**Hand-over note: visit to the rental firm**

They hire out six-axis industrial robot arms by the month for welding, loading and machine tending. They want a long-reach, floor-mounted arm. Hirers crash them and leave them dirty, and a returned unit must go out again within days.

- Payload 10 kg at a reach of 2,131 mm, from the base axis to the tool face. Wrist torques on axes 4, 5 and 6: 52, 33.6 and 16.8 N m.
- Axes 1 to 3 reach at least 95°/s, axes 4 to 6 at least 240°/s. The base turns through at least 270°.
- Repeatability ±0.1 mm.
- Arm no heavier than 260 kg, for their lifting gear.
- Their floor plates have M16 anchors on a 350 mm square and 10 mm locating pins on a 300 mm square. Tools fit ISO 9409-1-50-4-M6.
- A separate cabinet supplies 220 V. Tools need six 24 V signal lines and air through a 6 mm hose, both available at the elbow.
- Coolant mist and weld dust: IP54.
- No axis may drop when power fails. They would like the hard stops of axes 1 to 3 to count as limiting devices under ISO 10218-1.
- Arms stand unplugged for up to two years and must still know their position. After a motor change, a fitter resets the axis on site with hand tools.

Volume is 300 a year. The works cost has to stay near €6,500 without the cabinet.

We have general machining, gear cutting and hardening (no tooth grinding), welding, sheet metal, presses, moulding and printing. Our sister works builds gear units of several kinds. Foundries, forges, extruders and the usual motor, bearing and cable suppliers are on call.

---

## What 10 kg at 2.13 m asks of the shoulder

The worst case is the arm stretched level. I budget 30 kg for the upper arm, 25 for the elbow, 18 for the forearm and 4 for the wrist head, each with its drives. The shoulder then holds 9.81 × (10 × 1.96 + 4 × 1.85 + 18 × 1.38 + 25 × 0.75 + 30 × 0.35) ≈ 800 N m. This figure decides the layout.

The lengths are 170 mm from base axis to shoulder, 730 to the elbow, 120 up and 1,110 along to the wrist, and 115 to the tool face. Stretched: 170 + 730 + √(120² + 1,110²) + 115 = 2,131 mm.

| Choice | Taken | Rejected, and why |
|---|---|---|
| Link lengths | 730 and 1,116 mm | Two equal links of 923 mm move the elbow's 25 kg out by 193 mm. That adds 47 N m, over half the shoulder's reserve. |
| Shoulder | Drive alone | A balancer would relieve the motor, but adds cost, mass and wearing pivots. |
| Moving links | Aluminium | Iron adds 1.7 times a casting's weight. The reserve of 88 N m allows 6.5 kg more at the forearm's centre, so an iron forearm fails if its aluminium casting weighs over 4 kg. |
| Base drive | Motor beside a hollow reducer | A motor on the axis blocks the cable route, and the harness would wrap round the outside. |
| Wrist motors | Behind the fork, with belts | At the elbow they save 2.4 × 9.81 × 0.96 = 23 N m, which J3 can spare, but need long nested shafts. |

## Six drives from four motor types

J1 and J2 share a 10 N m motor, and J5 and J6 a 0.64 N m one. I take a fifth off for losses.

| Axis | Needed, N m | Motor × ratio × 0.8 | Reducer rating | Speed |
|---|---|---|---|---|
| J1 | 134 kg m² × 6.4 rad/s² = 860 for links and load, to full speed in 0.3 s; turret and rotor draw on the peak of 2,450 | 10 × 110.25: 882 | 980 | 110°/s |
| J2 | 800, holding | 10 × 111: 888 | 1,078 | 146°/s |
| J3 | 280, load, head and forearm | 3.2 × 153: 391 | 412 | 134°/s |
| J4 | 52 + 1.1 for the head | 1.27 × 57.9: 58 | 98 | 273°/s |
| J5 | 33.6 + 1.1 | 0.64 × 100: 51 | 40 | 300°/s |
| J6 | 16.8 | 0.64 × 50: 25 | 21 | 342°/s |

J1 to J4 use cycloidal units from our sister works, whose main bearings also carry the links. J5 and J6 use strain-wave units with crossed-roller bearings, which fit the fork and the small head. A ball bearing supports the head's other side. It floats on its trunnion, so the reducer alone locates the head sideways.

J1 and J4 have a spur pair ahead of a hollow reducer. We can't grind teeth, so the J1 pair is hobbed with 0.2 mm of play, of which hardening should leave 0.06 to 0.14. Behind the reducer, the worst case at full reach is 0.14 / 105 / 36.75 × 2,131 = 0.08 mm. The J1 pinion has its own bearing beside the teeth, so the motor shaft carries little more than torque.

J5's belt pulls 34.7 / (100 × 0.8) / 0.0115 = 38 N, and 89 N at the axis's peak of 82 N m; the rating of a 6 mm belt is still to be checked. J6's belt turns a cross shaft and a mitre pair. A motor in the head would be 104 mm long in a head 102 mm across.

The forearm's waist is roughly a tube of 90 by 78 mm. About 90 N m there, 55 of it from the load, gives 90,000 / 31,000 = 3 MPa, so stiffness and castable walls set the section.

## Cables through two turning joints

The harness is clamped in the base, lies in a loose loop round the axis, and rises through a 50 mm sleeve. It has 880 mm of free length, so 155° of turn is 176° a metre. Just below a gland on top of the turret it splits into five leads, each sealed in its own hole. One enters the upper arm in conduit and feeds the elbow's signal socket and air outlet. The wrist has its own plug-in harness through the J4 sleeve, at 180° / 0.795 m = 226° a metre.

## Crashes and stops

J1 to J3 meet polyurethane 2° beyond their ranges. The J1 and J2 pads are 16 mm thick, on bolted steel blocks, so a fitter can replace them.

At full speed the stretched arm carries ½ × 104 × 2.55² = 340 J about J2. If the pad gives 8 mm, the mean force is 42 kN on a lug 32 mm square, against 18 kN at the drive's peak torque (2,664 / 0.145). A larger lug and pads would take more room beside the shoulder. So far I have kept them compact and relied on the controller's limits and the brakes. If those fail, a lug may break and the arm hit someone, so before release the J1 and J2 stops must be sized and tested to stop the full load from full speed without the brakes' help. Still to be worked out are the pads' stroke and volume and, for the force that then remains, the lug, post, blocks and screws.

## Pieces and processes for 300 a year

| Pieces | Material | Process and what it asks |
|---|---|---|
| Base | cast iron | Sand cast; 14 mm wall; the 33 mm feet need chills |
| Turret | ductile iron | Sand cast; tough under the stop blocks |
| Upper arm, elbow, forearm, head | aluminium A356 | Sand cast in core packages, T6 at the foundry; 9 mm walls in the upper arm, 6 under the forearm's flutes |
| Side, rear and wrist covers | ABS | Injection moulded, 3 mm walls; one wrist cover fits both sides |
| Battery cover | PA12 | Printed; it is small, so printing spares a mould |
| Spur gears and pinions | 16MnCr5 | Turned, hobbed, case hardened, bores ground |
| Wrist shafts | 42CrMo4 | Turned, keyseats milled |
| Sleeves, J4 ring, tool flange, trunnion, spacers, stop blocks | steel C45 | Turned or milled |
| J2 motor plate, bearing housing, cartridge, pulleys | aluminium 6061-T6 | Turned; pulley teeth cut |
| Plates and brackets; rating plate | mild steel S235; aluminium 5052-H32 | Laser cut, some bent |
| Buffers; gaskets; floor liner | TPU; NBR; PET | Cut from bar, sheet and film |
| Battery board | FR4 | Etched |

Die-casting tools for the links would be spread over only 300 sets a year. Motors, reducers, bearings, belts, mitre gears, seals and connectors are bought.

## Building and servicing

1. On the bench, the J1 gear and bearing go onto the reducer's input. The reducer goes into the turret, and the turret onto the base.
2. The cable sleeve comes in from below. The J1 motor is lowered in with its pinion; the pinion's bearing slides into its seat by hand.
3. The J2 drive, upper arm, elbow with both its drives, forearm and head follow.
4. The arm's harness is drawn in with the connector panel, and its loop is laid from below before the floor plate closes.
5. The wrist motors and belts go in from the sides. Slotted plates tension the belts.

J1, J2, J3 and J5 are zeroed with a pin through reamed holes, J4 and J6 by engraved marks. A 3.6 V cell on the outside of the panel backs up all six encoders and can be changed with the cabinet on.

## Check against the note

| Target | Verdict |
|---|---|
| 10 kg at 2,131 mm | Torque not shown yet: on the mass budget J2 holds with 90% of its rating, or 93% with the load's centre 227 mm beyond the tool face, where J5 reaches 33.6 N m. Before release the links must be weighed and the motor's heating over a work cycle worked out. The tilting loads on the reducers' main bearings, about 940 N m at J1, are to be confirmed with their makers |
| Wrist torques | Met on J5 and J6, if their belts prove to be rated for it: 40 and 21 N m, less 1.1 for the head on J5. J4's 58, less 1.1, passes 52 narrowly on assumed losses, which must be measured |
| Speeds | Met: slowest 110 and 273°/s. J5's motor is then at its 5,000 rpm limit |
| Base turn 270° | Met: 310° |
| ±0.1 mm | To be tested; no encoders at the outputs. The reducers' lost motion must first be added to J1's 0.08 mm |
| 260 kg | Open: 230 kg is the figure we specified, not a sum; pieces, grease and harness must be added up |
| Floor plate | Met: 20 mm holes on 350, 10 mm on 300 |
| ISO tool face | Met: threads, dowel, 63 mm rim and 31.5 mm centre recess. The flange's six M5 screws sit on a 22 mm circle at the bottom of the recess, their heads 7 mm below the face. On a 27 mm circle the heads would reach 2 mm past its wall, and tools that centre in it wouldn't seat. At 10 kN each and a friction of 0.1 the screws hold 66 N m, against J6's peak of 44 |
| 220 V, signals, air | Met: 220 V motors; six 24 V lines and a 6 mm hose run to the elbow |
| IP54 | To be tested |
| No drop | To be tested: every motor has a brake; J2's must hold 822 / 111 = 7.4 N m with the load's centre that far out |
| Stops as limiting devices | Missed on J1 and J2; J3 to be tested, once its block and lug are sized for ½ × 28 × 2.34² = 77 J plus the motor rotor's energy |
| Two years unplugged | To be tested: 8.5 Ah allows 0.49 mA for all six encoders. The wiring list allows 1 mA each, which would empty the cell in 59 days, so we need the true draw from the encoders' maker and, if it is too high, a larger pack |
| Reset on site | Met; J4 and J6 are set by eye, less exactly |
| Out again within days | Not shown: pads and wrist motors come off from outside, but the base harness is reached from below, with the arm lifted. Repair times and a stock of spares are to be settled |
| €6,500 | Not costed. Served by sand castings, hobbed gears, shared motors and no balancer |

Other trade-offs: no other make of reducer bolts on, so the customer depends on our spares. Harness life in both twisting lengths is to be tested. The model still has the compact J1 and J2 stops.

design.py (build123d, millimetres) builds the pieces and their assembly, and ends with product, the parts list, where each made piece names the folder of its shop programs. Its other words: bodies: what moves as one, the first standing still; joins: how the copies of a body hold; joints: a tree, each at 0 in the pose drawn; couples: gears, screws, belts and cables; order: each copy with the way it comes from, and how far; show: about six seconds of the product at work; stands: false if it is held, hung or bolted down; mounted: what a wall, door or bench holds; yearly: how many are made in a year; spec: the ratings, loads, sizes and flows of such a product; drives: what moves each axis; tools: tool points with their payload; unit: two parts of one bought reducer or screw; harnesses: wires and cables with their ends, holds and runs, cut to length. Part 1 of 4:

FILE: design.py
"""Six-axis industrial arm: 10 kg payload, 2,131 mm reach. The forearm points to -Y; the large motors are on the +X side."""
import functools
import math
from collections import namedtuple

from build123d import *


# The castings are drawn without draft and with only their larger blends; they are poured in core packages

# ---------------------------------------------------------------- axes
SHOULDER_OFFSET, SHOULDER_HEIGHT = 170, 495
UPPER_ARM_LENGTH = 730
ELBOW_OFFSET = 120
FOREARM_LENGTH = 1110
HAND_LENGTH = 115
J1_RANGE, J2_RANGE, J3_RANGE = [-155, 155], [-140, 65], [-75, 110]
OVERRUN = 2  # degrees past its range at which an axis lies flat on its buffer

FLOOR = Location((0, 0, 0))
SHOULDER = Pos(0, -SHOULDER_OFFSET, SHOULDER_HEIGHT)
ELBOW = SHOULDER * Pos(0, 0, UPPER_ARM_LENGTH)
ROLL = ELBOW * Pos(0, 0, ELBOW_OFFSET)
WRIST = ROLL * Pos(0, -FOREARM_LENGTH, 0)

PLAY, WIDE_PLAY = 0.04, 0.08  # comes off a spigot up to 100 across, and off a larger one
PRESS, BEARING_PRESS, BEARING_SLIDE = 0.04, 0.02, 0.02
LEAD_IN = 0.5
SEAL_LEAD, SEAL_LEAD_ANGLE = 2, 30  # the cone at a bore that takes an O-ring or lip seal; the slimmest chamfer mill sets its angle
END_PLAY = 0.3  # at each bearing that only steadies a shaft
O_RING_CORD, O_RING_AT, SEAL_DEPTH, SEAL_WIDTH = 2, 5.5, 1.5, 2.75  # squeezed by a quarter
THIN_CORD, THIN_SEAL_DEPTH, THIN_SEAL_WIDTH = 1.5, 1.2, 2
CENTRE = (0, 0)

# ---------------------------------------------------------------- base
ANCHOR_SQUARE, ANCHOR_HOLE, DOWEL_SQUARE, DOWEL_HOLE = 350, 20, 300, 10
FOOT_D, FOOT_TOP, FOOT_TIP = 92, 33, 26
SOLE_UNDER, SOLE_TOP, SOLE_WAIST = 12, 28, 188
FLARE_FOOT_R, FLARE_TOP_R, FLARE_TOP = 186, 130, 180
NECK_R, BASE_TOP, DECK_UNDER = 104, 203, 174
BASE_WALL = 14
BOX_WIDTH, BOX_BACK, BOX_TOP = 210, 250, 158
PANEL_WIDTH, PANEL_HEIGHT, PANEL_MIDDLE = 202, 138, 86
SHEET, BRACKET_SHEET, PANEL_SHEET = 3, 4, 6
GASKET, GASKET_SQUEEZED = 1, 0.8
PANEL_SEAT, PANEL_WINDOW = BOX_BACK - GASKET_SQUEEZED, (168, 104, 10)
FLOOR_PLATE_D, FLOOR_OPENING, FLOOR_SEAT, FLOOR_LEDGE, LINER = 346, 312, 16, 32, 0.5  # the plate is sunk into the sole, under a ledge
RATING_PLATE, RATING_SHEET, RATING_SPOT = (92, 74, 3), 1, (186, 98)  # on the -x side of the box
POST_OUTLINE, POST_TOP, POST_FLANK = [(-28, 151, 5), (28, 151, 5), (44, 238, 8), (-44, 238, 8)], 244, 10.5  # its flanks are radial
POST_STEP, POST_RIB = (220, 10), (104, 14, 211)  # y and drop of the step in its top; span, width and y of the ribs on its flanks
BaseSocket = namedtuple("BaseSocket", "spot length window")  # heavy-duty housings of size 16 B and 10 B, upright, with their levers at the free ends
BASE_SOCKETS, SOCKET_WIDTH, SOCKET_WINDOW = [BaseSocket((-60, PANEL_MIDDLE), 113, 86), BaseSocket((12, PANEL_MIDDLE), 93, 65)], 43, 35
AIR_INLET, AIR_SHANK, EARTH_STUD, EARTH_BLOCK_SPOT, BASE_EARTH = (61, 48), 42, (40, 130), (60, 84), (0, 54)
BOARD_SPOT, BOARD_SIZE, BOARD_HOLES, BOARD_STAND = (-24, 107), (56, 34), (49, 27), 8
BATTERY_SPOT, BATTERY_LEAD_HOLE = (61, 111), 8
CLAMP_ARM_ROOT, CLAMP_ARM_WIDTH, CLAMP_ARM_FOOT = (-24, 40), 32, 35  # the arm on the panel that carries the harness clamp
BASE_CLAMP_SPOT, BASE_CLAMP_TURN = (-12, -118), -30  # from that arm's root; it aims the harness round the axis
BASE_CLAMP_SIZE, BASE_CLAMP_BORE, BASE_CLAMP_SCREWS = (50, 30, 36), 23, 33  # DIN 3015-1, group 3
CELL_D, CELL_LENGTH, CELL_HEIGHT, HOLDER_TOP = 26.2, 50, 16.2, 20  # C cell
BATTERY_BOX, BATTERY_FLANGE = (66, 38, 35), (84, 46)
DRAIN_PORT, DRAIN_Z, DRAIN_D, DRAIN_SEAL = (-54, 0), 187, 7, 8

# ---------------------------------------------------------------- J1: hollow cycloidal reducer of size 100 behind a spur pair
J1_CASE_D, J1_PILOT_D, J1_CARRIER_D = 252, 217, 180
J1_SEAT = BASE_TOP - 5
J1_MODULE, J1_GEAR_TEETH, J1_PINION_TEETH, J1_RATIO = 2, 105, 35, 36.75
J1_MOTOR_X = J1_MODULE * (J1_GEAR_TEETH + J1_PINION_TEETH) / 2
J1_GEAR_Z, J1_GEAR_WIDTH, J1_CEILING = 284, 18, 306
J1_BEARING = (70, 90, 10)  # 6814, above the centre gear
PINION_BEARING, PINION_BEARING_Z, PINION_WELL = (55, 80, 13), 306, 86  # 6911, next to the teeth
PINION_GUIDE = 24  # the bearing slides this far into its seat, by hand, and so guides the pinion before the teeth meet
CIRCLIP, CIRCLIP_GROOVE = (52, 62, 2), 2.15  # DIN 471 for 55: groove, outside and thickness; the groove's width
J1_SEAM = BASE_TOP + 9

# ---------------------------------------------------------------- turret
TURRET_UNDER, TURRET_FLANGE_D, TURRET_FLANGE = 252, 296, 16
DRUM_D, DRUM_TOP, TURRET_DECK = 262, 334, 326
PAD_SIDE, PAD_UNDER, PAD_TOP = 134, 352, 385
CHEEK_D, CHEEK_FAR, CHEEK_NEAR, CHEEK_DISH = 268, -37, 22, 9
LUG_Y, LUG_Z, LUG_REACH, LUG_SIDE = 71, 272, 180, 20
FIXTURE_SPAN, FIXTURE_HOLE = (304, 146), 6  # holes in the lugs that hold the casting on the mill
GLAND_X, GLAND_Z, TURRET_POSTS = -85, 412, [(54, -86)]
CAP_BOSS_D, CAP_BORE, CAP_SEAT, CAP_D = 96, 64, 339, 82
CABLE_GLAND_D, CABLE_GLAND_FLATS = 50, 55  # the gland that holds and seals the harness on the axis of J1
INSERT_D, INSERT_UNDER, INSERT_TOP = 42, 9, 24  # its rubber insert has a hole for each of the five leads: diameter and place
INSERT_HOLES = {"arm": (18, (-8, 0)), "motor 1": (9.7, (10.5, 6.5)), "motor 2": (9.7, (10.5, -6.5)), "encoder 1": (5.8, (1, 15)), "encoder 2": (5.8, (1, -15))}
WELL_BLEND = 30
FLANGE_BOSS, FLANGE_NOTCH = (26, 18, 6), 8  # width, depth and height of the notched boss at the front of the flange

# ---------------------------------------------------------------- stops of J1 and J2
BUFFER_SIZE, BUFFER_PLATE, BUFFER_DROP, STOP_HEIGHT = (36, 28, 16), 4, 26, 40
ARM_LUG_R, ARM_LUG_SIDE, ARM_LUG_TIP, ARM_LUG_GUSSET, ARM_LUG_ROOT = 145, 32, -53, -81, -97
ARM_RIB_FACE = -126
J2_STOP_SEAT = CHEEK_FAR - 2
# A block's flanks lie back behind two radial lines, at angle from its middle; its buffers sit at r.
Flank = namedtuple("Flank", "angle back r")
J1_FLANK = Flank(180 - J1_RANGE[1] - OVERRUN - POST_FLANK, BUFFER_PLATE + BUFFER_SIZE[2], 171)
J2_FLANK = Flank(24, J1_FLANK.back + ARM_LUG_SIDE / 2, ARM_LUG_R)
J2_FRONT_STOP, J2_REAR_STOP = (math.copysign(180 - abs(limit) - OVERRUN - J2_FLANK.angle, limit) for limit in J2_RANGE)

# ---------------------------------------------------------------- J2: cycloidal reducer of size 110
J2_CASE_D, J2_PILOT_D, J2_BODY_D, J2_OUTPUT_D = 244, 208, 200, 160
J2_SEAT, J2_WALL, J2_OUTPUT_FACE = -17, -1, -93
J2_PLATE_D, J2_PLATE_SEAT, J2_MOTOR_FACE = 186, 18, 28

# ---------------------------------------------------------------- upper arm, from J2: z, inner face, crown, half width
ARM_ROWS = [(0, -104, -205, 94), (110, -104, -224, 84), (230, -109, -227, 75), (360, -114, -224, 69), (490, -116, -214, 66), (610, -114, -198, 65), (730, -108, -180, 65)]
ARM_WALL, HUB_RELIEF = 9, 26
SPINE_WIDTH, SPINE_HEIGHT = 12, 2  # the rib along the crown, between the clamp pads
LOWER_HUB_D, LOWER_HUB_FACE, LOWER_HUB_FLOOR = 200, -88, -120
UPPER_HUB_D, UPPER_HUB_FACE, UPPER_HUB_FLOOR = 138, -100, -126
UPPER_DISC_D, UPPER_DISC, ZERO_EAR = 200, 19, 13
CLAMP_PADS = [(150, -228), (585, -205)]  # height and outer face
CLAMP_WALL, CLAMP_DEPTH, CONDUIT_D = 19, 42, 31
MOUTH_BOSSES, MOUTH_SCREW_SPAN = [(112, -224), (622, -189)], 72  # height and outer face
J3_BUFFER_Z, J3_BUFFER_SEAT, J3_BUFFER_SIZE = -116, -98, (58, 20, 40)
J3_STOP_SIZE, J3_STOP_SUNK, J3_STOP_PLAY = (38, 14, 6), 4, 0.2  # the steel block in the buffer: length, width, corner; it is let into the arm

# ---------------------------------------------------------------- elbow, from J3
BARREL_R, BARREL_FAR, BARREL_NEAR = 104, -95, 138
PEAK, PEAK_R, THROAT_R = (-56, 137), 45, 25
ELBOW_WALL, ELBOW_RIM = 8, 15
# Sections of the hood: its lowest and highest point (y, z), far and near side, fullness.
HOOD_ROWS = [((-188, 36), (-188, 204), -84, 84, 2), ((-166, 30), (-168, 226), -86, 90, 2.1), ((-128, 2), (-135, 246), -90, 108, 2.4),
             ((-66, -40), (-98, 260), -93, 124, 2.7), ((20, 10), (-62, 270), -92, 114, 2.9)]
REAR_ANGLE, REAR_DISTANCE, REAR_MIDDLE = 33, 122, 135
REAR_WIDTH, REAR_LENGTH, REAR_DEPTH, REAR_FULL = 170, 226, 47, 3
TOP_PADS = [(-125, 70, 260), (-47, 110, 280)]  # y, length, top
USER_SOCKET, USER_FACE = (-131, 121), 124
AIR_OUTLET, AIR_FACE = (-29, 195), 126
ELBOW_GLAND, ELBOW_GLAND_FACE, GLAND_BOSS_D, GLAND_BOSS_BORE = (-8, 158), -93, 78, 36
ELBOW_LUG, ZERO_FACE = (-109, 25), 90
REAR_PADS, REAR_PAD_SIZE, REAR_PAD_FACE = [(-15, -26), (-15, 26)], (60, 18), 106
J4_VENT, J4_VENT_FACE = (-157, ELBOW_OFFSET), -91
FEED_RIB, FEED_RIB_X = (22, 24, 5), -60  # on the flank of the J4 gear case: the melt reaches its thick back wall through it
J3_BUTTRESS, J3_BUTTRESS_END = (58, 93), -44  # the rear stop lug reaches past the reducer's recess, onto the solid barrel
HOOD_RIB_D = 12  # the ridges that sweep from the neck over both shoulders
HOOD_RIBS = [[(72, -169, 169), (68, -160, 196), (69, -138, 218), (83, -104, 232), (92, -71, 235), (88, -50, 234)],
             [(-81, -111, 73), (-85, -131, 108), (-81, -139, 154), (-72, -123, 199), (-66, -91, 224), (-68, -65, 231), (-69, -45, 230)]]
COVER_WALL = 3
# Side cover, from its rim: height, then the large and the small end as y, z, radius.
SIDE_COVER_ROWS = [(0, (0, 0, BARREL_R - 1), (*PEAK, PEAK_R)), (74, (0, 3, 82), (-52, 122, 28)), (94, (0, 14, 50), (-42, 108, 14))]

# ---------------------------------------------------------------- J3: cycloidal reducer of size 40
J3_CASE_D, J3_PILOT_D, J3_BODY_D, J3_OUTPUT_D = 190, 160, 152, 120
J3_SEAT, J3_WALL, J3_OUTPUT_FACE, J3_MOTOR_FACE = -62, -42, -105, -22

# ---------------------------------------------------------------- J4: hollow cycloidal reducer of size 10 behind a spur pair
RING_D, ELBOW_FRONT, RING_FRONT = 168, -188, -235
J4_CASE_D, J4_PILOT_D, J4_OUTPUT_D, J4_OUTPUT_FACE = 146, 110, 86, -224
J4_MODULE, J4_GEAR_TEETH, J4_PINION_TEETH, J4_RATIO = 1.5, 60, 28, 27
J4_MOTOR_Z = J4_MODULE * (J4_GEAR_TEETH + J4_PINION_TEETH) / 2
J4_GEAR_Y, J4_GEAR_WIDTH, J4_WALL, J4_MOTOR_FACE = -153, 10, -138, -122
J4_GEAR_ROOM, J4_SEAL_FLOOR, J4_SLEEVE_END = 99, -123, -117
J4_BEARING = (35, 47, 7)  # 6807, behind the centre gear

# ---------------------------------------------------------------- forearm, from J5: y, half width, half height, fullness, depth of the six flutes
FOREARM_ROOT = FOREARM_LENGTH + RING_FRONT
FOREARM_ROWS = [(165, 66, 56, 5, 0), (215, 66, 56, 3.6, 0), (265, 60, 54.5, 2.6, 0), (320, 54, 52, 2.15, 1.5), (380, 50.5, 50, 2, 3.5), (445, 49.5, 49.5, 2, 4.5),
                (510, 50, 50, 2, 5), (575, 52, 52, 2, 5), (640, 55, 55, 2, 5.5), (700, 59, 59, 2, 6.5), (755, 65, 65, 2, 9), (805, 75, 75, 2, 17), (847, 84, 84, 2, 24)]
RIDGE_ANGLE = 16
ROOT_D, ROOT_FLANGE = 170, 28
SPOT_FACE, SPOT_FACE_D, SPOT_FACE_CIRCLE = 1.5, 66, 188  # the washers' seats, which open to the rim between the ridges
FOREARM_WALL = 6  # under the flutes
FORK_R, FORK_TAIL, FORK_SIDE, FORK_GAP = 58, 192, 70, 45
FORK_CROTCH = [(90, -60), (77, -33, 20), (77, 33, 20), (90, 60)]
BELT_FLOOR, BELT_ROOM_R = 58, 47.5
WRIST_COVER_DEPTH = 22
WRIST_COVER_FACE = [(210, 0), (206, 13), (196, 24), (180, 32), (160, 38), (125, 45), (85, 49), (45, 50), (4, 46), (-15, 41), (-30, 31), (-40, 17), (-43, 0)]

# ---------------------------------------------------------------- wrist: strain wave units of size 20 and 17
HEAD_D, HEAD_SIDE, NOSE_D, NOSE_FACE = 102, 43, 84, -58
J5_CASE_D, J5_PILOT_D, J5_OUTPUT_D, J5_OUTPUT_FACE = 93, 72, 54, -39
J6_CASE_D, J6_PILOT_D, J6_OUTPUT_D, J6_OUTPUT_FACE = 80, 48, 61, -95
TOOL_FLANGE_D, TOOL_CIRCLE, TOOL_RECESS = 63, 50, (31.5, 12)  # outer pilot, threads and centre recess (H7; diameter, depth) of ISO 9409-1-50-4-M6; the six screws' heads lie at the bottom of the recess
J2_RATIO, J3_RATIO, J5_RATIO, J6_RATIO = 111, 153, 100, 50
BELT_PITCH, BELT_WIDTH, PULLEY_TEETH, J5_BELT_TEETH, J6_BELT_TEETH = 3, 6, 24, 100, 145  # HTD 3M
PULLEY_D, PULLEY_HUB_D, GROOVE_WIDTH, GROOVE_DEPTH, TOOTH_TIP_R = 22.2, 26, 2, 1.25, 0.3
PULLEY_START, PULLEY_HUB, PULLEY_LENGTH, PULLEY_SCREW = 66, 10.5, 17.5, 5.5
J5_MOTOR_Y, J6_MOTOR_Y = ((teeth - PULLEY_TEETH) * BELT_PITCH / 2 for teeth in (J5_BELT_TEETH, J6_BELT_TEETH))
MOTOR_PLATE, PLATE_SCREWS, PLATE_SLOT = 4, (36, 77), 3
MITRE_TEETH, MITRE_R, MITRE_BACK, MITRE_SCREW = 20, 15, 25, 21  # module 1.5
MITRE_SHIM = (10, 16, 0.3)  # DIN 988, picked to set the mesh
CARTRIDGE_SEAT, CARTRIDGE_FLANGE, WAVE_GENERATOR_END, WAVE_WASHER = 44.5, 4, 70, (3.2, 16, 1.5)
HEAD_PORT_X, HEAD_PORT_Z, HEAD_PORT_FACE, HEAD_PORT_END, HEAD_PORT_TOP = 18, 52, -34, -11, 63

# ---------------------------------------------------------------- servo motors, with brake and absolute encoder
Servo = namedtuple("Servo", "side flange body length spigot_d spigot circle screw shaft_d shaft key end_screw")
SERVO_130 = Servo(130, 14, 172, 240, 110, 5, 145, 8, 22, 55, 6, 6)
SERVO_80 = Servo(80, 10, 150, 182, 70, 3, 90, 5, 19, 35, 6, 6)
SERVO_60 = Servo(60, 8, 108, 135, 50, 3, 70, 4, 14, 30, 5, 5)
SERVO_WRIST = Servo(60, 8, 82, 104, 50, 3, 70, 4, 11, 25, 4, 4)

# ---------------------------------------------------------------- places
WAYS = {"X": Vector(1, 0, 0), "Y": Vector(0, 1, 0), "Z": Vector(0, 0, 1)}


def across(axis, at):
    """The plane across an axis. Its two coordinates are the other two of x, y, z."""
    return {"X": Plane.YZ.offset(at), "Y": Plane.XZ.offset(-at), "Z": Plane.XY.offset(at)}[axis]


def facing(way, at, spot=CENTRE, turn=0):
    """A place on that plane whose z points along way ("+X", "-Y", ...), turned about it."""
    plane = across(way[1], at)
    return Plane(plane.from_local_coords(spot), plane.x_dir, WAYS[way[1]] * int(way[0] + "1")).location * Rot(0, 0, turn)


def polar(r, angle, centre=CENTRE):
    return centre[0] + r * math.cos(math.radians(angle)), centre[1] + r * math.sin(math.radians(angle))


def circle_of(count, d, start=0, centre=CENTRE):
    return [polar(d / 2, start + 360 * k / count, centre) for k in range(count)]


def corners(w, h, centre=CENTRE):
    return list(dict.fromkeys((centre[0] + i * w / 2, centre[1] + j * h / 2) for i, j in ((-1, -1), (1, -1), (1, 1), (-1, 1))))


J2_CENTRE, J3_CENTRE, J4_CENTRE = (-SHOULDER_OFFSET, SHOULDER_HEIGHT), (0, UPPER_ARM_LENGTH), (0, ELBOW_OFFSET)
J4_MOTOR_CENTRE = (0, ELBOW_OFFSET + J4_MOTOR_Z)
ON_J2, ON_J3, ON_J4 = SHOULDER * facing("+X", 0), ELBOW * facing("+X", 0), ROLL * facing("+Y", 0)
ON_J5, ON_CROSS, ON_J6 = WRIST * facing("-X", 0), WRIST * facing("+X", 0), WRIST * facing("-Y", 0)
MOTORS = {1: facing("-Z", PAD_TOP, (J1_MOTOR_X, 0), 180),
          2: SHOULDER * facing("-X", J2_MOTOR_FACE),
          3: ELBOW * facing("-X", J3_MOTOR_FACE, turn=180),
          4: ELBOW * facing("-Y", J4_MOTOR_FACE, J4_MOTOR_CENTRE),
          5: WRIST * facing("-X", -BELT_FLOOR, (J5_MOTOR_Y, 0), 180),
          6: WRIST * facing("+X", BELT_FLOOR, (J6_MOTOR_Y, 0), 180)}
PULLEYS = [ON_J5 * Pos(0, 0, PULLEY_START), MOTORS[5] * Pos(0, 0, PULLEY_START - BELT_FLOOR),
           ON_CROSS * Pos(0, 0, PULLEY_START), MOTORS[6] * Pos(0, 0, PULLEY_START - BELT_FLOOR)]
BELT_FLANGES = [pulley * Pos(0, 0, PULLEY_LENGTH) for pulley in PULLEYS]
MITRES = [ON_CROSS, ON_J6 * Rot(0, 0, 180 / MITRE_TEETH)]
STOPS = [Pos(0, 0, TURRET_UNDER), *[SHOULDER * facing("+X", J2_STOP_SEAT, turn=angle) for angle in (J2_REAR_STOP, J2_FRONT_STOP)]]
BUFFERS = [STOPS[k] * Rot(0, 0, side * flank.angle) * facing(way, -side * flank.back, (-flank.r, -BUFFER_DROP))
           for k, flank, way, side in ((0, J1_FLANK, "+X", 1), (0, J1_FLANK, "-X", -1), (1, J2_FLANK, "+X", 1), (2, J2_FLANK, "-X", -1))]
J3_BUFFER = ELBOW * facing("+X", J3_BUFFER_SEAT, (0, J3_BUFFER_Z))
REAR_FACE = Rot(REAR_ANGLE - 90, 0, 0) * Pos(0, -REAR_MIDDLE, REAR_DISTANCE)
REAR_COLLAR, HOOD_END = 46, Pos(0, 0, -22) * Rot(-10, 0, 0)  # the hood ends in a straight collar under the rear cover
SIDE_RIM, REAR_RIM = ELBOW * facing("+X", BARREL_NEAR), ELBOW * REAR_FACE
WRIST_RIMS = [WRIST * facing("+X", FORK_SIDE), WRIST * facing("-X", -FORK_SIDE)]
ON_GASKET = Pos(0, 0, GASKET_SQUEEZED)
PANEL = facing("-Y", BOX_BACK + PANEL_SHEET)
SOCKETS = [facing("+Y", BOX_BACK + PANEL_SHEET, socket.spot, 90) * ON_GASKET for socket in BASE_SOCKETS]
BOARD, BATTERY = facing("-Y", BOX_BACK - BOARD_STAND, BOARD_SPOT, 90), facing("+Y", BOX_BACK + PANEL_SHEET, BATTERY_SPOT, 90)
EARTH_BLOCK = facing("-Y", BOX_BACK, EARTH_BLOCK_SPOT)
CLAMP_ARM = Pos(CLAMP_ARM_ROOT[0], BOX_BACK, CLAMP_ARM_ROOT[1])
BASE_CLAMP = CLAMP_ARM * Pos(*BASE_CLAMP_SPOT, BRACKET_SHEET) * Rot(0, 0, BASE_CLAMP_TURN)
FLOOR_RIM, RATING = facing("-Z", FLOOR_SEAT), facing("-X", -BOX_WIDTH / 2, RATING_SPOT)
CAP = Pos(0, 0, CAP_SEAT) * ON_GASKET
CABLE_GLAND = CAP * Pos(0, 0, SHEET)
BRACKET = Pos(GLAND_X, 0, TURRET_DECK)
GLANDS = [facing("-X", GLAND_X, (0, GLAND_Z)), ELBOW * facing("-X", ELBOW_GLAND_FACE, ELBOW_GLAND)]
CLAMP_PLATES = [SHOULDER * facing("-X", x, (0, z)) for z, x in CLAMP_PADS]
CLAMPS = [SHOULDER * facing("+X", x + CLAMP_WALL, (0, z)) for z, x in CLAMP_PADS]
USER = ELBOW * facing("+X", USER_FACE, USER_SOCKET)
ZERO_PLATE = ROLL * facing("+X", ZERO_FACE, (ELBOW_FRONT + 10, 0))

# ---------------------------------------------------------------- screws
PITCH = {3: 0.5, 4: 0.7, 5: 0.8, 6: 1, 8: 1.25, 10: 1.5, 12: 1.75, 14: 2, 16: 2}
FINE_PITCH = {"Grease plug": 1, "Air fitting": 1.5}
CLEARANCE = {3: 3.4, 4: 4.5, 5: 5.5, 6: 6.6, 8: 9, 10: 11, 12: 13.5, 14: 15.5}
HEAD = {3: (5.5, 2.5), 4: (7, 3), 5: (8.5, 4), 6: (10, 5), 8: (13, 6), 10: (16, 8), 12: (18, 10), 14: (21, 12)}  # ISO 4762: head and key
WASHER = {8: (8.4, 16, 1.6), 12: (13, 24, 2.5)}  # ISO 7089, 300 HV: bore, outside, thickness
# Screws are of grade 12.9, set with thread locker except in plastic, at two thirds of their torque on aluminium. Plugs, unions and the panel's threads are set with sealant.
# Grease, filled with the vent open, so that air is left for it to swell into: J1 1400 ml, J2 560, J3 240, J4 250
# seat: where the head bears; face: where the thread starts; through: the tapped wall, if the hole is open; sink: depth of the counterbore;
# passage: the depth to which the tap drill goes on as a grease way.
Bolts = namedtuple("Bolts", "body frame way seat face spots size length through sink kind washer passage", defaults=(0, 0, "Screw", False, 0))
TAIL_SCREW_ANGLE, REAR_NOTCH_ANGLE = 57, 35
WRIST_COVER_SCREWS = [(-52.5, 0), *corners(102, 105, (85, 0)), *[polar(52.5, side * TAIL_SCREW_ANGLE, (FORK_TAIL, 0)) for side in (1, -1)]]
WRIST_COVER_NOTCHES = [180, -90, -90, 90, 90, TAIL_SCREW_ANGLE, -TAIL_SCREW_ANGLE]  # the screws' hollows open square to the rim
REAR_COVER_NOTCHES = [180 + REAR_NOTCH_ANGLE, -REAR_NOTCH_ANGLE, REAR_NOTCH_ANGLE, 180 - REAR_NOTCH_ANGLE]
SIDE_COVER_SCREWS = [(-94.5, 75), polar(96, 200), polar(96, 270), polar(96, 8), (8, 126)]
PULLEY_BODIES = ("J5 input", "J5 rotor", "J6 cross", "J6 rotor")


def motor_bolts(body, number, servo, length, spacer=0, through=0):
    return Bolts(body, MOTORS[number], "-Z", -servo.flange, spacer, circle_of(4, servo.circle, 45), servo.screw, length, through)


BOLTS = {
    "J1 carrier": Bolts("base", FLOOR, "-Z", DECK_UNDER, J1_SEAT, circle_of(8, 142, 22.5), 12, 45),
    "J1 case": Bolts("turret", FLOOR, "-Z", BASE_TOP, TURRET_UNDER, circle_of(16, 235, 11.25), 10, 65),
    "J1 sleeve": Bolts("base", FLOOR, "-Z", DECK_UNDER - 5, DECK_UNDER, circle_of(4, 74), 5, 14),
    "J1 gear": Bolts("J1 input", FLOOR, "+Z", J1_GEAR_Z + 10, J1_GEAR_Z, circle_of(6, 94), 6, 20, 12),
    "J1 pinion": Bolts("J1 rotor", MOTORS[1], "+Z", 59, SERVO_130.shaft, [CENTRE], 6, 16),
    "J1 motor": motor_bolts("turret", 1, SERVO_130, 35, through=PAD_TOP - PAD_UNDER),
    "J1 stop": Bolts("turret", STOPS[0], "-Z", -STOP_HEIGHT, 0, corners(34, 0, (0, -137)), 10, 55, TURRET_FLANGE),
    **{f"J2 stop {k}": Bolts("turret", STOPS[k], "-Z", -STOP_HEIGHT, 0, corners(0, 18, (0, -146)), 10, 55) for k in (1, 2)},
    **{f"buffer {k + 1}": Bolts("turret", place, "+Z", BUFFER_PLATE, 0, corners(18, 0), 4, 10, kind="Sunk screw") for k, place in enumerate(BUFFERS)},
    "J2 case": Bolts("turret", SHOULDER, "-X", J2_SEAT - 22, J2_SEAT, circle_of(16, 226, 11.25), 8, 35),
    "J2 output": Bolts("upper arm", SHOULDER, "-X", LOWER_HUB_FLOOR - WASHER[12][2], J2_OUTPUT_FACE, circle_of(12, 120), 12, 45, sink=2, washer=True),
    "J2 input": Bolts("J2 rotor", MOTORS[2], "+Z", 98, SERVO_130.shaft, [CENTRE], 6, 55),
    "J2 motor": motor_bolts("turret", 2, SERVO_130, 35, J2_MOTOR_FACE - J2_PLATE_SEAT),
    "J3 case": Bolts("elbow", ELBOW, "-X", J3_SEAT - 20, J3_SEAT, circle_of(12, 175, 15), 8, 35),
    "J3 output": Bolts("upper arm", ELBOW, "-X", UPPER_HUB_FLOOR - WASHER[12][2], J3_OUTPUT_FACE, circle_of(8, 76), 12, 40, sink=2, washer=True),
    "J3 input": Bolts("J3 rotor", MOTORS[3], "+Z", 68, SERVO_80.shaft, [CENTRE], 6, 45),
    "J3 motor": motor_bolts("elbow", 3, SERVO_80, 20),
    "J3 buffer": Bolts("upper arm", J3_BUFFER, "+Z", J3_BUFFER_SIZE[2] + WASHER[8][2], -J3_STOP_SUNK, corners(24, 0), 8, 60, washer=True),
    "J4 case": Bolts("elbow", ROLL, "-Y", ELBOW_FRONT - 14, ELBOW_FRONT, circle_of(8, 132, 22.5), 6, 25),
    "J4 output": Bolts("forearm", ROLL, "-Y", RING_FRONT - 3, J4_OUTPUT_FACE, circle_of(6, 62), 8, 25),
    "J4 gear": Bolts("J4 input", ROLL, "+Y", J4_GEAR_Y + J4_GEAR_WIDTH, J4_GEAR_Y, circle_of(6, 50), 3, 16, 7),
    "J4 pinion": Bolts("J4 rotor", MOTORS[4], "+Z", 34, SERVO_60.shaft, [CENTRE], 5, 14),
    "J4 motor": motor_bolts("elbow", 4, SERVO_60, 16),
    "forearm": Bolts("forearm", ROLL, "-Y", RING_FRONT - ROOT_FLANGE + SPOT_FACE - WASHER[8][2], RING_FRONT, circle_of(6, 140, 30), 8, 40, 14, washer=True),
    "J5 case": Bolts("forearm", WRIST, "-X", -BELT_FLOOR - 8, -BELT_FLOOR, circle_of(8, 82, 22.5), 4, 20, BELT_FLOOR - FORK_GAP),
    "J5 output": Bolts("head", WRIST, "+X", J5_OUTPUT_FACE + 12, J5_OUTPUT_FACE, circle_of(8, 29, 22.5), 6, 20),
    "J5 housing": Bolts("forearm", WRIST, "+X", BELT_FLOOR + 10, BELT_FLOOR, circle_of(4, 82, 45), 4, 20, BELT_FLOOR - FORK_GAP),
    "trunnion": Bolts("head", WRIST, "+X", HEAD_SIDE + 6, HEAD_SIDE, circle_of(4, 52, 45), 4, 16),
    "cartridge": Bolts("head", ON_J6, "+Z", CARTRIDGE_SEAT + CARTRIDGE_FLANGE, CARTRIDGE_SEAT, circle_of(4, 41, 45), 3, 10),
    "wave generator": Bolts("J6 input", MITRES[1], "+Z", WAVE_GENERATOR_END + WAVE_WASHER[2], WAVE_GENERATOR_END - 1, [CENTRE], 3, 8),
    "J6 case": Bolts("head", WRIST, "-Y", NOSE_FACE - 14, NOSE_FACE, circle_of(12, 71, 15), 3, 20, sink=4),
    "tool flange": Bolts("flange", WRIST, "-Y", -HAND_LENGTH + TOOL_RECESS[1], J6_OUTPUT_FACE, circle_of(6, 22), 5, 14),
    **{f"J{n} motor": motor_bolts("forearm", n, SERVO_WRIST, 12, through=MOTOR_PLATE) for n in (5, 6)},
    **{f"J{n} plate": Bolts("forearm", MOTORS[n], "+Z", MOTOR_PLATE, 0, corners(*PLATE_SCREWS), 4, 12, 9) for n in (5, 6)},
    **{f"belt flange {k + 1}": Bolts(body, BELT_FLANGES[k], "+Z", SHEET, -0.5, [CENTRE], 4, 12, kind="Sunk screw") for k, body in enumerate(PULLEY_BODIES)},
    **{f"wrist cover {k + 1}": Bolts("forearm", rim * ON_GASKET, "+Z", 4, -GASKET_SQUEEZED, WRIST_COVER_SCREWS, 4, 12) for k, rim in enumerate(WRIST_RIMS)},
    "side cover": Bolts("elbow", SIDE_RIM * ON_GASKET, "+Z", 4, -GASKET_SQUEEZED, SIDE_COVER_SCREWS, 5, 14),
    "rear cover": Bolts("elbow", REAR_RIM * ON_GASKET, "+Z", 4, -GASKET_SQUEEZED, corners(126, 162), 5, 14),
    "user socket": Bolts("elbow", USER, "+Z", 3, 0, corners(23, 23), 3, 10),
    "zero plate": Bolts("elbow", ZERO_PLATE, "+Z", SHEET, 0, corners(0, 18), 3, 10, kind="Sunk screw"),
    "bracket": Bolts("turret", BRACKET, "+Z", BRACKET_SHEET, 0, corners(0, 50, (22, 0)), 6, 12),
    "cap": Bolts("turret", CAP, "+Z", SHEET, -GASKET_SQUEEZED, circle_of(3, 73, 60), 4, 10),
    "gland 1": Bolts("turret", GLANDS[0], "+Z", 6, 0, circle_of(4, 60, 45), 4, 10, BRACKET_SHEET),
    "gland 2": Bolts("elbow", GLANDS[1], "+Z", 6, 0, circle_of(4, 60, 45), 4, 12),
    **{f"clamp {k + 1}": Bolts("upper arm", place, "+Z", SHEET, -CLAMP_WALL, corners(36, 0), 5, 30) for k, place in enumerate(CLAMP_PLATES)},
    **{f"mouth {k + 1}": Bolts("upper arm", SHOULDER, "-X", x, x, corners(MOUTH_SCREW_SPAN, 0, (0, z)), 5, 8) for k, (z, x) in enumerate(MOUTH_BOSSES)},  # for the user's hose clips
    "panel": Bolts("base", FLOOR, "+Y", BOX_BACK + PANEL_SHEET, PANEL_SEAT, corners(182, 120, (0, PANEL_MIDDLE)) + corners(0, 120, (0, PANEL_MIDDLE)), 5, 14),
    "floor plate": Bolts("base", FLOOR_RIM * ON_GASKET, "+Z", SHEET, -GASKET_SQUEEZED, circle_of(12, 328, 15), 5, 12),
    "rating plate": Bolts("base", RATING, "+Z", RATING_SHEET, 0, corners(RATING_PLATE[0] - 10, RATING_PLATE[1] - 10), 3, 6),
    **{f"socket {k + 1}": Bolts("base", SOCKETS[k], "+Z", 5, -GASKET_SQUEEZED, corners(socket.length - 10, 32), 4, 10, PANEL_SHEET) for k, socket in enumerate(BASE_SOCKETS)},
    "battery": Bolts("base", BATTERY, "+Z", 3, 0, corners(32, 0), 3, 8, PANEL_SHEET, kind="Sunk screw"),
    "battery cover": Bolts("base", BATTERY * ON_GASKET, "+Z", COVER_WALL, -GASKET_SQUEEZED, corners(75, 32), 3, 8, PANEL_SHEET),
    "earth block": Bolts("base", EARTH_BLOCK, "+Z", 3, 0, corners(36, 0), 3, 8, PANEL_SHEET),
    "board": Bolts("base", BOARD, "+Z", 1.6, 0, corners(*BOARD_HOLES), 3, 6),
    "standoffs": Bolts("base", BOARD, "+Z", -BOARD_STAND, -BOARD_STAND, corners(*BOARD_HOLES), 3, 6, PANEL_SHEET, kind="Standoff"),
    "earth stud": Bolts("base", FLOOR, "-Y", BOX_BACK, BOX_BACK, [EARTH_STUD], 5, 6, PANEL_SHEET, kind="Earth stud"),
    "base earth": Bolts("base", FLOOR, "-Z", DECK_UNDER, DECK_UNDER, [BASE_EARTH], 5, 6, kind="Earth stud"),
    "arm earth": Bolts("upper arm", SHOULDER, "-X", LOWER_HUB_FLOOR - 2, LOWER_HUB_FLOOR - 2, [(0, 82)], 5, 6, kind="Earth stud"),
    "clamp arm": Bolts("base", CLAMP_ARM, "-Y", -BRACKET_SHEET, 0, corners(16, 0, (0, CLAMP_ARM_FOOT - 10)), 5, 10, PANEL_SHEET),
    "base clamp": Bolts("base", BASE_CLAMP, "+Z", BASE_CLAMP_SIZE[2] + SHEET, 0, corners(BASE_CLAMP_SCREWS, 0), 6, 45, BRACKET_SHEET),
    "turret posts": Bolts("turret", FLOOR, "+Z", TURRET_DECK, TURRET_DECK, TURRET_POSTS, 5, 7, kind="Tie post"),
    "elbow post": Bolts("elbow", ROLL, "+Y", J4_MOTOR_FACE, J4_MOTOR_FACE, [(31, 0)], 5, 7, kind="Tie post"),
    "air inlet": Bolts("base", FLOOR, "+Y", BOX_BACK + PANEL_SHEET, BOX_BACK, [AIR_INLET], 14, AIR_SHANK, kind="Air fitting"),
    "air outlet": Bolts("elbow", ELBOW, "+X", AIR_FACE, AIR_FACE, [AIR_OUTLET], 14, AIR_SHANK, 36, kind="Air fitting"),
    "J1 filler": Bolts("turret", FLOOR, "+X", J1_MOTOR_X + 55, J1_MOTOR_X + 55, [(0, 325)], 8, 8, 16, kind="Grease plug"),
    "J1 vent": Bolts("turret", FLOOR, "+Z", TURRET_DECK, TURRET_DECK, [(20, 85)], 8, 8, TURRET_DECK - J1_CEILING, kind="Grease plug"),
    "J1 drain": Bolts("base", FLOOR, "-X", -NECK_R - 1, -NECK_R - 1, [(0, DRAIN_Z)], 8, 8, kind="Grease plug", passage=NECK_R + DRAIN_PORT[0] + 6),
    "J2 filler": Bolts("upper arm", SHOULDER, "-X", LOWER_HUB_FLOOR - 2, LOWER_HUB_FLOOR - 2, [CENTRE], 8, 8, J2_OUTPUT_FACE - LOWER_HUB_FLOOR + 2, kind="Grease plug"),
    "J2 vent": Bolts("turret", SHOULDER, "+X", J2_PLATE_SEAT, J2_PLATE_SEAT, [(0, 82)], 8, 8, J2_PLATE_SEAT - J2_WALL, kind="Grease plug"),
    "J3 filler": Bolts("upper arm", ELBOW, "-X", UPPER_HUB_FLOOR - 2, UPPER_HUB_FLOOR - 2, [CENTRE], 8, 8, J3_OUTPUT_FACE - UPPER_HUB_FLOOR + 2, kind="Grease plug"),
    "J3 vent": Bolts("elbow", ELBOW, "+Y", REAR_PAD_FACE, REAR_PAD_FACE, [(J3_WALL + 1, 0)], 8, 8, kind="Grease plug", passage=34),
    "J4 filler": Bolts("elbow", ROLL, "-Y", ELBOW_FRONT, ELBOW_FRONT, [(0, 95)], 8, 8, 24, kind="Grease plug"),
    "J4 vent": Bolts("elbow", ELBOW, "-X", J4_VENT_FACE, J4_VENT_FACE, [J4_VENT], 8, 8, kind="Grease plug", passage=43),
    "head plug": Bolts("head", WRIST, "-Y", HEAD_PORT_FACE, HEAD_PORT_FACE, corners(2 * HEAD_PORT_X, 0, (0, HEAD_PORT_Z)), 8, 8, kind="Grease plug", passage=HEAD_PORT_END - HEAD_PORT_FACE),
    "head drilling": Bolts("head", WRIST, "+Z", HEAD_PORT_TOP, HEAD_PORT_TOP, corners(2 * HEAD_PORT_X, 0, (0, HEAD_PORT_END)), 5, 5, kind="Set screw", passage=48.5),
    **{f"pulley {k + 1}": Bolts(body, PULLEYS[k], "+Y", PULLEY_HUB_D / 2, PULLEY_HUB_D / 2, [(0, PULLEY_SCREW)], 4, 8, 8.5, kind="Set screw") for k, body in enumerate(PULLEY_BODIES)},
    **{f"mitre {k + 1}": Bolts(body, MITRES[k], "+Y", 10.5, 11, [(0, MITRE_SCREW)], 4, 6, 7, kind="Set screw") for k, body in enumerate(("J6 cross", "J6 input"))},
}
# Tapped holes that are left open for the user.
OPEN_HOLES = {
    "tool": Bolts("flange", WRIST, "-Y", -HAND_LENGTH, -HAND_LENGTH, circle_of(4, TOOL_CIRCLE, 45), 6, 8),
    "near lugs": Bolts("turret", FLOOR, "+X", LUG_REACH, LUG_REACH, corners(2 * LUG_Y, 0, (0, LUG_Z)), 10, 16),
    "far lugs": Bolts("turret", FLOOR, "-X", -LUG_REACH, -LUG_REACH, corners(2 * LUG_Y, 0, (0, LUG_Z)), 10, 16),
    "rear pads": Bolts("elbow", ELBOW, "+Y", REAR_PAD_FACE, REAR_PAD_FACE, [spot for middle in REAR_PADS for spot in corners(42, 0, middle)], 5, 6),
    **{f"top pad {k + 1}": Bolts("elbow", ELBOW, "+Z", top, top, corners(length - 18, 0, (0, y)), 8, 9.5) for k, (y, length, top) in enumerate(TOP_PADS)},
}
HOLES = BOLTS | OPEN_HOLES

# ---------------------------------------------------------------- holes reamed to H7; way points out of the mouth
Reamed = namedtuple("Reamed", "frame way face spots d depth through", defaults=(False,))
DOWEL_D, DOWEL_LENGTH = 8, 18
DOWEL_SLIP_D = 8.1  # a dowel is tight in the turret or the J4 ring, and slips into the piece that is screwed on
UNREAMED = 0.5  # in a blind hole the drill goes this much further than the reamer
DOWELS = {name: Reamed(frame, way, face, spots, DOWEL_D, DOWEL_LENGTH / 2 + 0.5) for name, frame, way, face, spots in (
    ("J1 stop", STOPS[0], "-Z", 0, corners(66, 0, (0, -134))),
    *[(f"J2 stop {k}", STOPS[k], "-Z", 0, corners(34, 0, (0, -150))) for k in (1, 2)],
    ("forearm", ROLL, "-Y", RING_FRONT, [(69, 0)]))}
# At its zero an axis takes a pin through one link into the next. J4 and J6 have engraved marks.
ZERO_PIN, WRIST_ZERO_PIN, J1_ZERO, J5_ZERO = 8, 5, (0, 161), (0, -41)
ZERO_PORT_D, ZERO_PLUG_DEPTH, ZERO_PLUG_HEAD = WRIST_ZERO_PIN + 1, 7, (9, 2)  # the J5 pin's way through the bearing housing, and its plug

REAMED = {
    **DOWELS, **{name + " mate": holes._replace(way="+" + holes.way[1], d=DOWEL_SLIP_D) for name, holes in DOWELS.items()},
    "J1 zero ear": Reamed(FLOOR, "-Z", TURRET_UNDER, [J1_ZERO], ZERO_PIN, TURRET_FLANGE, True),
    "J1 zero post": Reamed(FLOOR, "+Z", POST_TOP, [J1_ZERO], ZERO_PIN, 9),
    "J2 zero ear": Reamed(SHOULDER, "-X", -28, [(0, ARM_LUG_R)], ZERO_PIN, 16, True),
    "J2 zero lug": Reamed(SHOULDER, "+X", ARM_LUG_TIP, [(0, ARM_LUG_R)], ZERO_PIN, 16),
    "J3 zero ear": Reamed(ELBOW, "+X", UPPER_HUB_FACE, [ELBOW_LUG], ZERO_PIN, ZERO_EAR, True),
    "J3 zero lug": Reamed(ELBOW, "-X", BARREL_FAR, [ELBOW_LUG], ZERO_PIN, 16),
    "J5 zero cheek": Reamed(WRIST, "+X", BELT_FLOOR, [J5_ZERO], WRIST_ZERO_PIN, BELT_FLOOR - FORK_GAP, True),
    "J5 zero head": Reamed(WRIST, "+X", HEAD_SIDE, [J5_ZERO], WRIST_ZERO_PIN, 8),
}

# ---------------------------------------------------------------- bored seats of the castings
# inner: the diameter at which the floor ends; None where the bore goes through. sealed: it has the long lead-in, for a seal or for what goes in unseen.
Seat = namedtuple("Seat", "axis d mouth floor inner centre sealed fit", defaults=(None, CENTRE, False, "H7"))
MOTOR_SEAL_D, J4_SEAL_D, TRUNNION_D = SERVO_130.spigot_d + 2 * SEAL_WIDTH, SERVO_60.spigot_d + 2 * THIN_SEAL_WIDTH, 40
# The centre gears' bearings are pressed up to the shoulders of the reducers' inputs; their outer rings slide in by hand, and float.
J1_BEARING_FLOOR, J4_BEARING_FLOOR, J5_BEARING_X = J1_CEILING + J1_BEARING[2] + END_PLAY, J4_WALL + J4_BEARING[2] + END_PLAY, 56
BASE_SEATS = {"carrier seat": Seat("Z", J1_CARRIER_D, BASE_TOP, J1_SEAT, 58), "sleeve bore": Seat("Z", 58, J1_SEAT, DECK_UNDER),
              "floor recess": Seat("Z", FLOOR_PLATE_D + 2, SOLE_UNDER, FLOOR_SEAT, FLOOR_OPENING, fit="H11")}
SLEEVE_ENTRY = {"sleeve bore": BASE_SEATS["sleeve bore"]._replace(mouth=DECK_UNDER, floor=J1_SEAT, sealed=True)}  # the sleeve's O-ring comes in from below
TURRET_SEATS = {
    "J1 gear case": Seat("Z", J1_PILOT_D, TURRET_UNDER, J1_CEILING, J1_BEARING[1], sealed=True),
    "J1 bearing seat": Seat("Z", J1_BEARING[1] + BEARING_SLIDE, J1_CEILING, J1_BEARING_FLOOR, 80, sealed=True, fit="G6"),
    "J1 seal seat": Seat("Z", 80, J1_BEARING_FLOOR, TURRET_DECK, CAP_BORE, sealed=True),
    "J1 O-ring seat": Seat("Z", MOTOR_SEAL_D, PAD_TOP, PAD_TOP - SEAL_DEPTH, SERVO_130.spigot_d, (J1_MOTOR_X, 0)),
    "J1 motor seat": Seat("Z", SERVO_130.spigot_d, PAD_TOP - SEAL_DEPTH, PAD_TOP - 6, PINION_WELL, (J1_MOTOR_X, 0)),
    "pinion bearing seat": Seat("Z", PINION_BEARING[1] + BEARING_SLIDE, PINION_BEARING_Z + PINION_GUIDE, PINION_BEARING_Z - 1, None, (J1_MOTOR_X, 0), True, "G6"),
    "J2 case recess": Seat("X", J2_CASE_D + 2, CHEEK_FAR, J2_SEAT, J2_PILOT_D, J2_CENTRE), "J2 case seat": Seat("X", J2_PILOT_D, J2_SEAT, J2_WALL, 110, J2_CENTRE, sealed=True),
    "J2 plate seat": Seat("X", J2_PLATE_D, CHEEK_NEAR + 2, J2_PLATE_SEAT, 110, J2_CENTRE),
    "J2 O-ring seat": Seat("X", MOTOR_SEAL_D, J2_PLATE_SEAT, J2_PLATE_SEAT - SEAL_DEPTH, SERVO_130.spigot_d, J2_CENTRE),
    "J2 plate bore": Seat("X", SERVO_130.spigot_d, J2_PLATE_SEAT - SEAL_DEPTH, J2_WALL, None, J2_CENTRE)}
ARM_SEATS = {"J2 output seat": Seat("X", J2_OUTPUT_D, LOWER_HUB_FACE, J2_OUTPUT_FACE, HUB_RELIEF),
             "J3 output seat": Seat("X", J3_OUTPUT_D, UPPER_HUB_FACE, J3_OUTPUT_FACE, HUB_RELIEF, J3_CENTRE)}
ELBOW_SEATS = {
    "J3 case recess": Seat("X", J3_CASE_D + 2, BARREL_FAR, J3_SEAT, J3_PILOT_D), "J3 case seat": Seat("X", J3_PILOT_D, J3_SEAT, J3_WALL, 45, sealed=True),
    "J3 seal seat": Seat("X", 45, J3_WALL, J3_WALL + 8, 36, sealed=True), "J3 motor seat": Seat("X", SERVO_80.spigot_d, J3_MOTOR_FACE, J3_MOTOR_FACE - 4, 36),
    "J4 case seat": Seat("Y", J4_PILOT_D, ELBOW_FRONT, ELBOW_FRONT + 20, J4_GEAR_ROOM, J4_CENTRE, sealed=True),
    "J4 bearing seat": Seat("Y", J4_BEARING[1] + BEARING_SLIDE, J4_WALL, J4_BEARING_FLOOR, 42, J4_CENTRE, fit="G6"),
    "J4 seal seat": Seat("Y", 42, J4_BEARING_FLOOR, J4_SEAL_FLOOR, 34, J4_CENTRE, sealed=True),
    "J4 O-ring seat": Seat("Y", J4_SEAL_D, J4_MOTOR_FACE, J4_MOTOR_FACE - THIN_SEAL_DEPTH, SERVO_60.spigot_d, J4_MOTOR_CENTRE),
    "J4 motor seat": Seat("Y", SERVO_60.spigot_d, J4_MOTOR_FACE - THIN_SEAL_DEPTH, J4_WALL, None, J4_MOTOR_CENTRE)}
FOREARM_SEATS = {"J5 reducer seat": Seat("X", J5_PILOT_D, -BELT_FLOOR, -FORK_GAP), "J5 housing seat": Seat("X", J5_PILOT_D, BELT_FLOOR, FORK_GAP),
                 "root seat": Seat("Y", 110, FOREARM_ROOT, FOREARM_ROOT - 4, 96)}
HEAD_SEATS = {"J5 output seat": Seat("X", J5_OUTPUT_D, -HEAD_SIDE, J5_OUTPUT_FACE, 0),
              "trunnion O-ring seat": Seat("X", TRUNNION_D + 2 * THIN_SEAL_WIDTH, HEAD_SIDE, HEAD_SIDE - THIN_SEAL_DEPTH, TRUNNION_D),
              "trunnion bore": Seat("X", TRUNNION_D, HEAD_SIDE - THIN_SEAL_DEPTH, J5_OUTPUT_FACE + 12, 0),
              "J6 O-ring seat": Seat("Y", J6_PILOT_D + 2 * THIN_SEAL_WIDTH, NOSE_FACE, NOSE_FACE + THIN_SEAL_DEPTH, J6_PILOT_D),
              "J6 case seat": Seat("Y", J6_PILOT_D, NOSE_FACE + THIN_SEAL_DEPTH, -CARTRIDGE_SEAT, 34), "cartridge bore": Seat("Y", 34, -CARTRIDGE_SEAT, -8)}

# ---------------------------------------------------------------- turned pieces: outside and bore as z, diameter, z, diameter, ..., z
# nose: the length of the cone that leads the far end through a lip seal. edge: the chamfer of its corners.
Turned = namedtuple("Turned", "outside bore nose edge", defaults=((), 0, LEAD_IN))
NOSE_ANGLE, J1_SLEEVE_TOP = 20, TURRET_DECK + 4
J1_SLEEVE = Turned((DECK_UNDER - 5, 86, DECK_UNDER, 58 - PLAY, J1_SLEEVE_TOP), (DECK_UNDER - 5, 50, J1_SLEEVE_TOP), 5.5)
J1_SLEEVE_GROOVE = (J1_SEAT + 12, 55, SEAL_WIDTH)  # z, diameter, width
J1_GEAR = Turned((0, J1_MODULE * (J1_GEAR_TEETH + 2), J1_GEAR_WIDTH), (0, 76, 10, 180, J1_GEAR_WIDTH))
PINION_JOURNAL, PINION_SHOULDER = PINION_BEARING[0] + BEARING_PRESS / 2, PAD_TOP - PINION_BEARING_Z  # k5
J1_PINION = Turned((6, 42, 59, PINION_JOURNAL, PINION_SHOULDER, 61, 82, J1_MODULE * (J1_PINION_TEETH + 2), 102), (6, SERVO_130.shaft_d, 56, 30, 102))
PINION_GROOVE = (PINION_SHOULDER - PINION_BEARING[2] - CIRCLIP_GROOVE / 2, CIRCLIP[0], CIRCLIP_GROOVE)
J2_PLATE = Turned((8, SERVO_130.spigot_d - WIDE_PLAY, J2_PLATE_SEAT, J2_PLATE_D - 0.5, J2_MOTOR_FACE), (8, 46, 14, 55, J2_MOTOR_FACE - 6, SERVO_130.spigot_d, J2_MOTOR_FACE))
J4_GEAR = Turned((0, J4_MODULE * (J4_GEAR_TEETH + 2), J4_GEAR_WIDTH), (0, 39, J4_GEAR_WIDTH))
J4_PINION = Turned((4, 28, 20, J4_MODULE * (J4_PINION_TEETH + 2), 32), (4, SERVO_60.shaft_d, 32))
J4_COLLAR_D = 34  # the sleeve's collar is shut in between ring and reducer
J4_RING = Turned((RING_FRONT - 3, 110 - WIDE_PLAY, RING_FRONT, RING_D, ELBOW_FRONT - 1),
                 (RING_FRONT - 3, 28, J4_OUTPUT_FACE - SEAL_DEPTH, J4_COLLAR_D + 2 * SEAL_WIDTH, J4_OUTPUT_FACE, J4_OUTPUT_D, RING_FRONT + 14, J4_CASE_D + 4, ELBOW_FRONT - 1))
J4_SLEEVE = Turned((RING_FRONT - 3, 28 + PRESS, J4_OUTPUT_FACE - SEAL_DEPTH, J4_COLLAR_D, J4_OUTPUT_FACE - 0.2, 28 - PLAY, J4_SLEEVE_END), (RING_FRONT - 3, 23, J4_SLEEVE_END), 3.5)
SHAFT_JOURNAL, SHAFT_SEAT = 12 + BEARING_PRESS / 2, 21 + BEARING_SLIDE / 2  # bearing 6801: its inner ring is pressed, its outer ring slides in by hand (G6)
TRUNNION_JOURNAL = 30 - BEARING_SLIDE / 2  # g6: the 6906 is pressed into its housing and floats here, greased, so that the J5 reducer alone locates the head
# Each wrist shaft's end screw clamps hub, inner ring, spacer and inner ring against the shaft's collar, so none of its force crosses the balls.
# The shoulders between the outer rings are closer than the spacer is long, and the journal ends short of the hub.
SHAFT_BEARING, CROSS_BEARINGS, J6_BEARINGS, SHAFT_FLOAT = (12, 21, 5), (27, 61), (27, 45), 0.1
CROSS_SPACER, J6_SPACER = (Turned((first + SHAFT_BEARING[2], 14.8, second), (first + SHAFT_BEARING[2], 12.1, second), edge=0.1) for first, second in (CROSS_BEARINGS, J6_BEARINGS))
TRUNNION = Turned((27, TRUNNION_D - PLAY, HEAD_SIDE, 62, HEAD_SIDE + 6, 34, J5_BEARING_X - END_PLAY, TRUNNION_JOURNAL, 66), (27, SHAFT_SEAT, 32, 18, CROSS_BEARINGS[1] - SHAFT_FLOAT, SHAFT_SEAT, 66))
J5_HOUSING = Turned((54, J5_PILOT_D - PLAY, BELT_FLOOR, J5_CASE_D, BELT_FLOOR + 10), (54, 47 - BEARING_PRESS, 65, 42, BELT_FLOOR + 10))
J6_CARTRIDGE = Turned((27, 34 - PLAY / 2, CARTRIDGE_SEAT, J6_PILOT_D - 1, CARTRIDGE_SEAT + CARTRIDGE_FLANGE, 30, 51), (27, SHAFT_SEAT, 32, 18, J6_BEARINGS[1] - SHAFT_FLOAT, SHAFT_SEAT, 51))
CROSS_SHAFT = Turned((12, 10 - PLAY / 2, MITRE_BACK + MITRE_SHIM[2], 14.5, 27, SHAFT_JOURNAL, PULLEY_START - END_PLAY, 11 - PLAY / 2, 83))
J6_SHAFT = Turned((12, 10 - PLAY / 2, MITRE_BACK + MITRE_SHIM[2], 14.5, 27, SHAFT_JOURNAL, J6_BEARINGS[1] + SHAFT_BEARING[2] - END_PLAY, 10 - PLAY / 2, WAVE_GENERATOR_END - 1))
PULLEY = Turned((0, 14.5, 1.5, PULLEY_HUB_D, PULLEY_HUB, PULLEY_D + 0.2, PULLEY_LENGTH), (0, 11, PULLEY_LENGTH))
TOOL_FLANGE = Turned((92.5, 52, 97, TOOL_FLANGE_D, HAND_LENGTH), (92.5, 40, -J6_OUTPUT_FACE, 12, HAND_LENGTH - TOOL_RECESS[1], TOOL_RECESS[0], HAND_LENGTH))
FLAT_DEPTH, FLAT_LENGTH = 0.5, 6
CROSS_FLATS, J6_FLATS = [(MITRE_SCREW, 10), (PULLEY_START + PULLEY_SCREW, 11)], [(MITRE_SCREW, 10)]  # z, diameter
# Keys to DIN 6885 carry the torque; the set screws only take up their play
KEYWAY_DEPTH, KEYSEAT_DEPTH = {3: 1.4, 4: 1.8, 5: 2.3, 6: 2.8}, {3: 1.8, 4: 2.5}
Key = namedtuple("Key", "z shaft_d key length")
MITRE_KEY, WAVE_KEY, PULLEY_KEY = Key(18.5, 10, 3, 8), Key(55.5, 10, 3, 8), Key(PULLEY_START + 8.5, 11, 4, 12)
BACKLASH = 0.05  # off each gear's teeth
J1_BACKLASH = 0.1  # the quench takes 0.06 to 0.14 of this large pair's 0.2, and the shop has no tooth grinder


# ================================================================ sketches
def discs(d, *centres):
    with BuildSketch() as sketch:
        with Locations(*(centres or [CENTRE])):
            Circle(d / 2)
    return sketch.sketch


def slabs(w, h, r=0, *centres):
    with BuildSketch() as sketch:
        with Locations(*(centres or [CENTRE])):
            RectangleRounded(w, h, r) if r else Rectangle(w, h)
    return sketch.sketch


def outline(points):
    """A polygon; a third number rounds that corner."""
    if sum(a[0] * b[1] - a[1] * b[0] for a, b in zip(points, [*points[1:], points[0]])) < 0:
        points = points[::-1]
    with BuildSketch() as sketch:
        Polygon(*[p[:2] for p in points], align=None)
        for u, v, r in (p for p in points if len(p) == 3):
            fillet(sketch.vertices().sort_by_distance((u, v, 0))[0], r)
    return sketch.sketch


def teardrop(large, small, inset=0):
    """Two circles (u, v, radius) and their tangents."""
    (*a, ra), (*b, rb) = large, small
    heading = math.degrees(math.atan2(b[1] - a[1], b[0] - a[0]))
    spread = math.degrees(math.acos((ra - rb) / math.dist(a, b)))
    with BuildSketch() as sketch:
        with BuildLine():
            first = ThreePointArc(*[polar(ra - inset, heading + t, a) for t in (spread, 180, -spread)])
            second = ThreePointArc(*[polar(rb - inset, heading + t, b) for t in (-spread, 0, spread)])
            Line(first @ 1, second @ 0)
            Line(second @ 1, first @ 0)
        make_face()
    return sketch.sketch


def smooth(points):
    return Face(Wire([Edge.make_spline([Vector(*p) for p in points], periodic=True, parameters=list(range(len(points) + 1)))]))
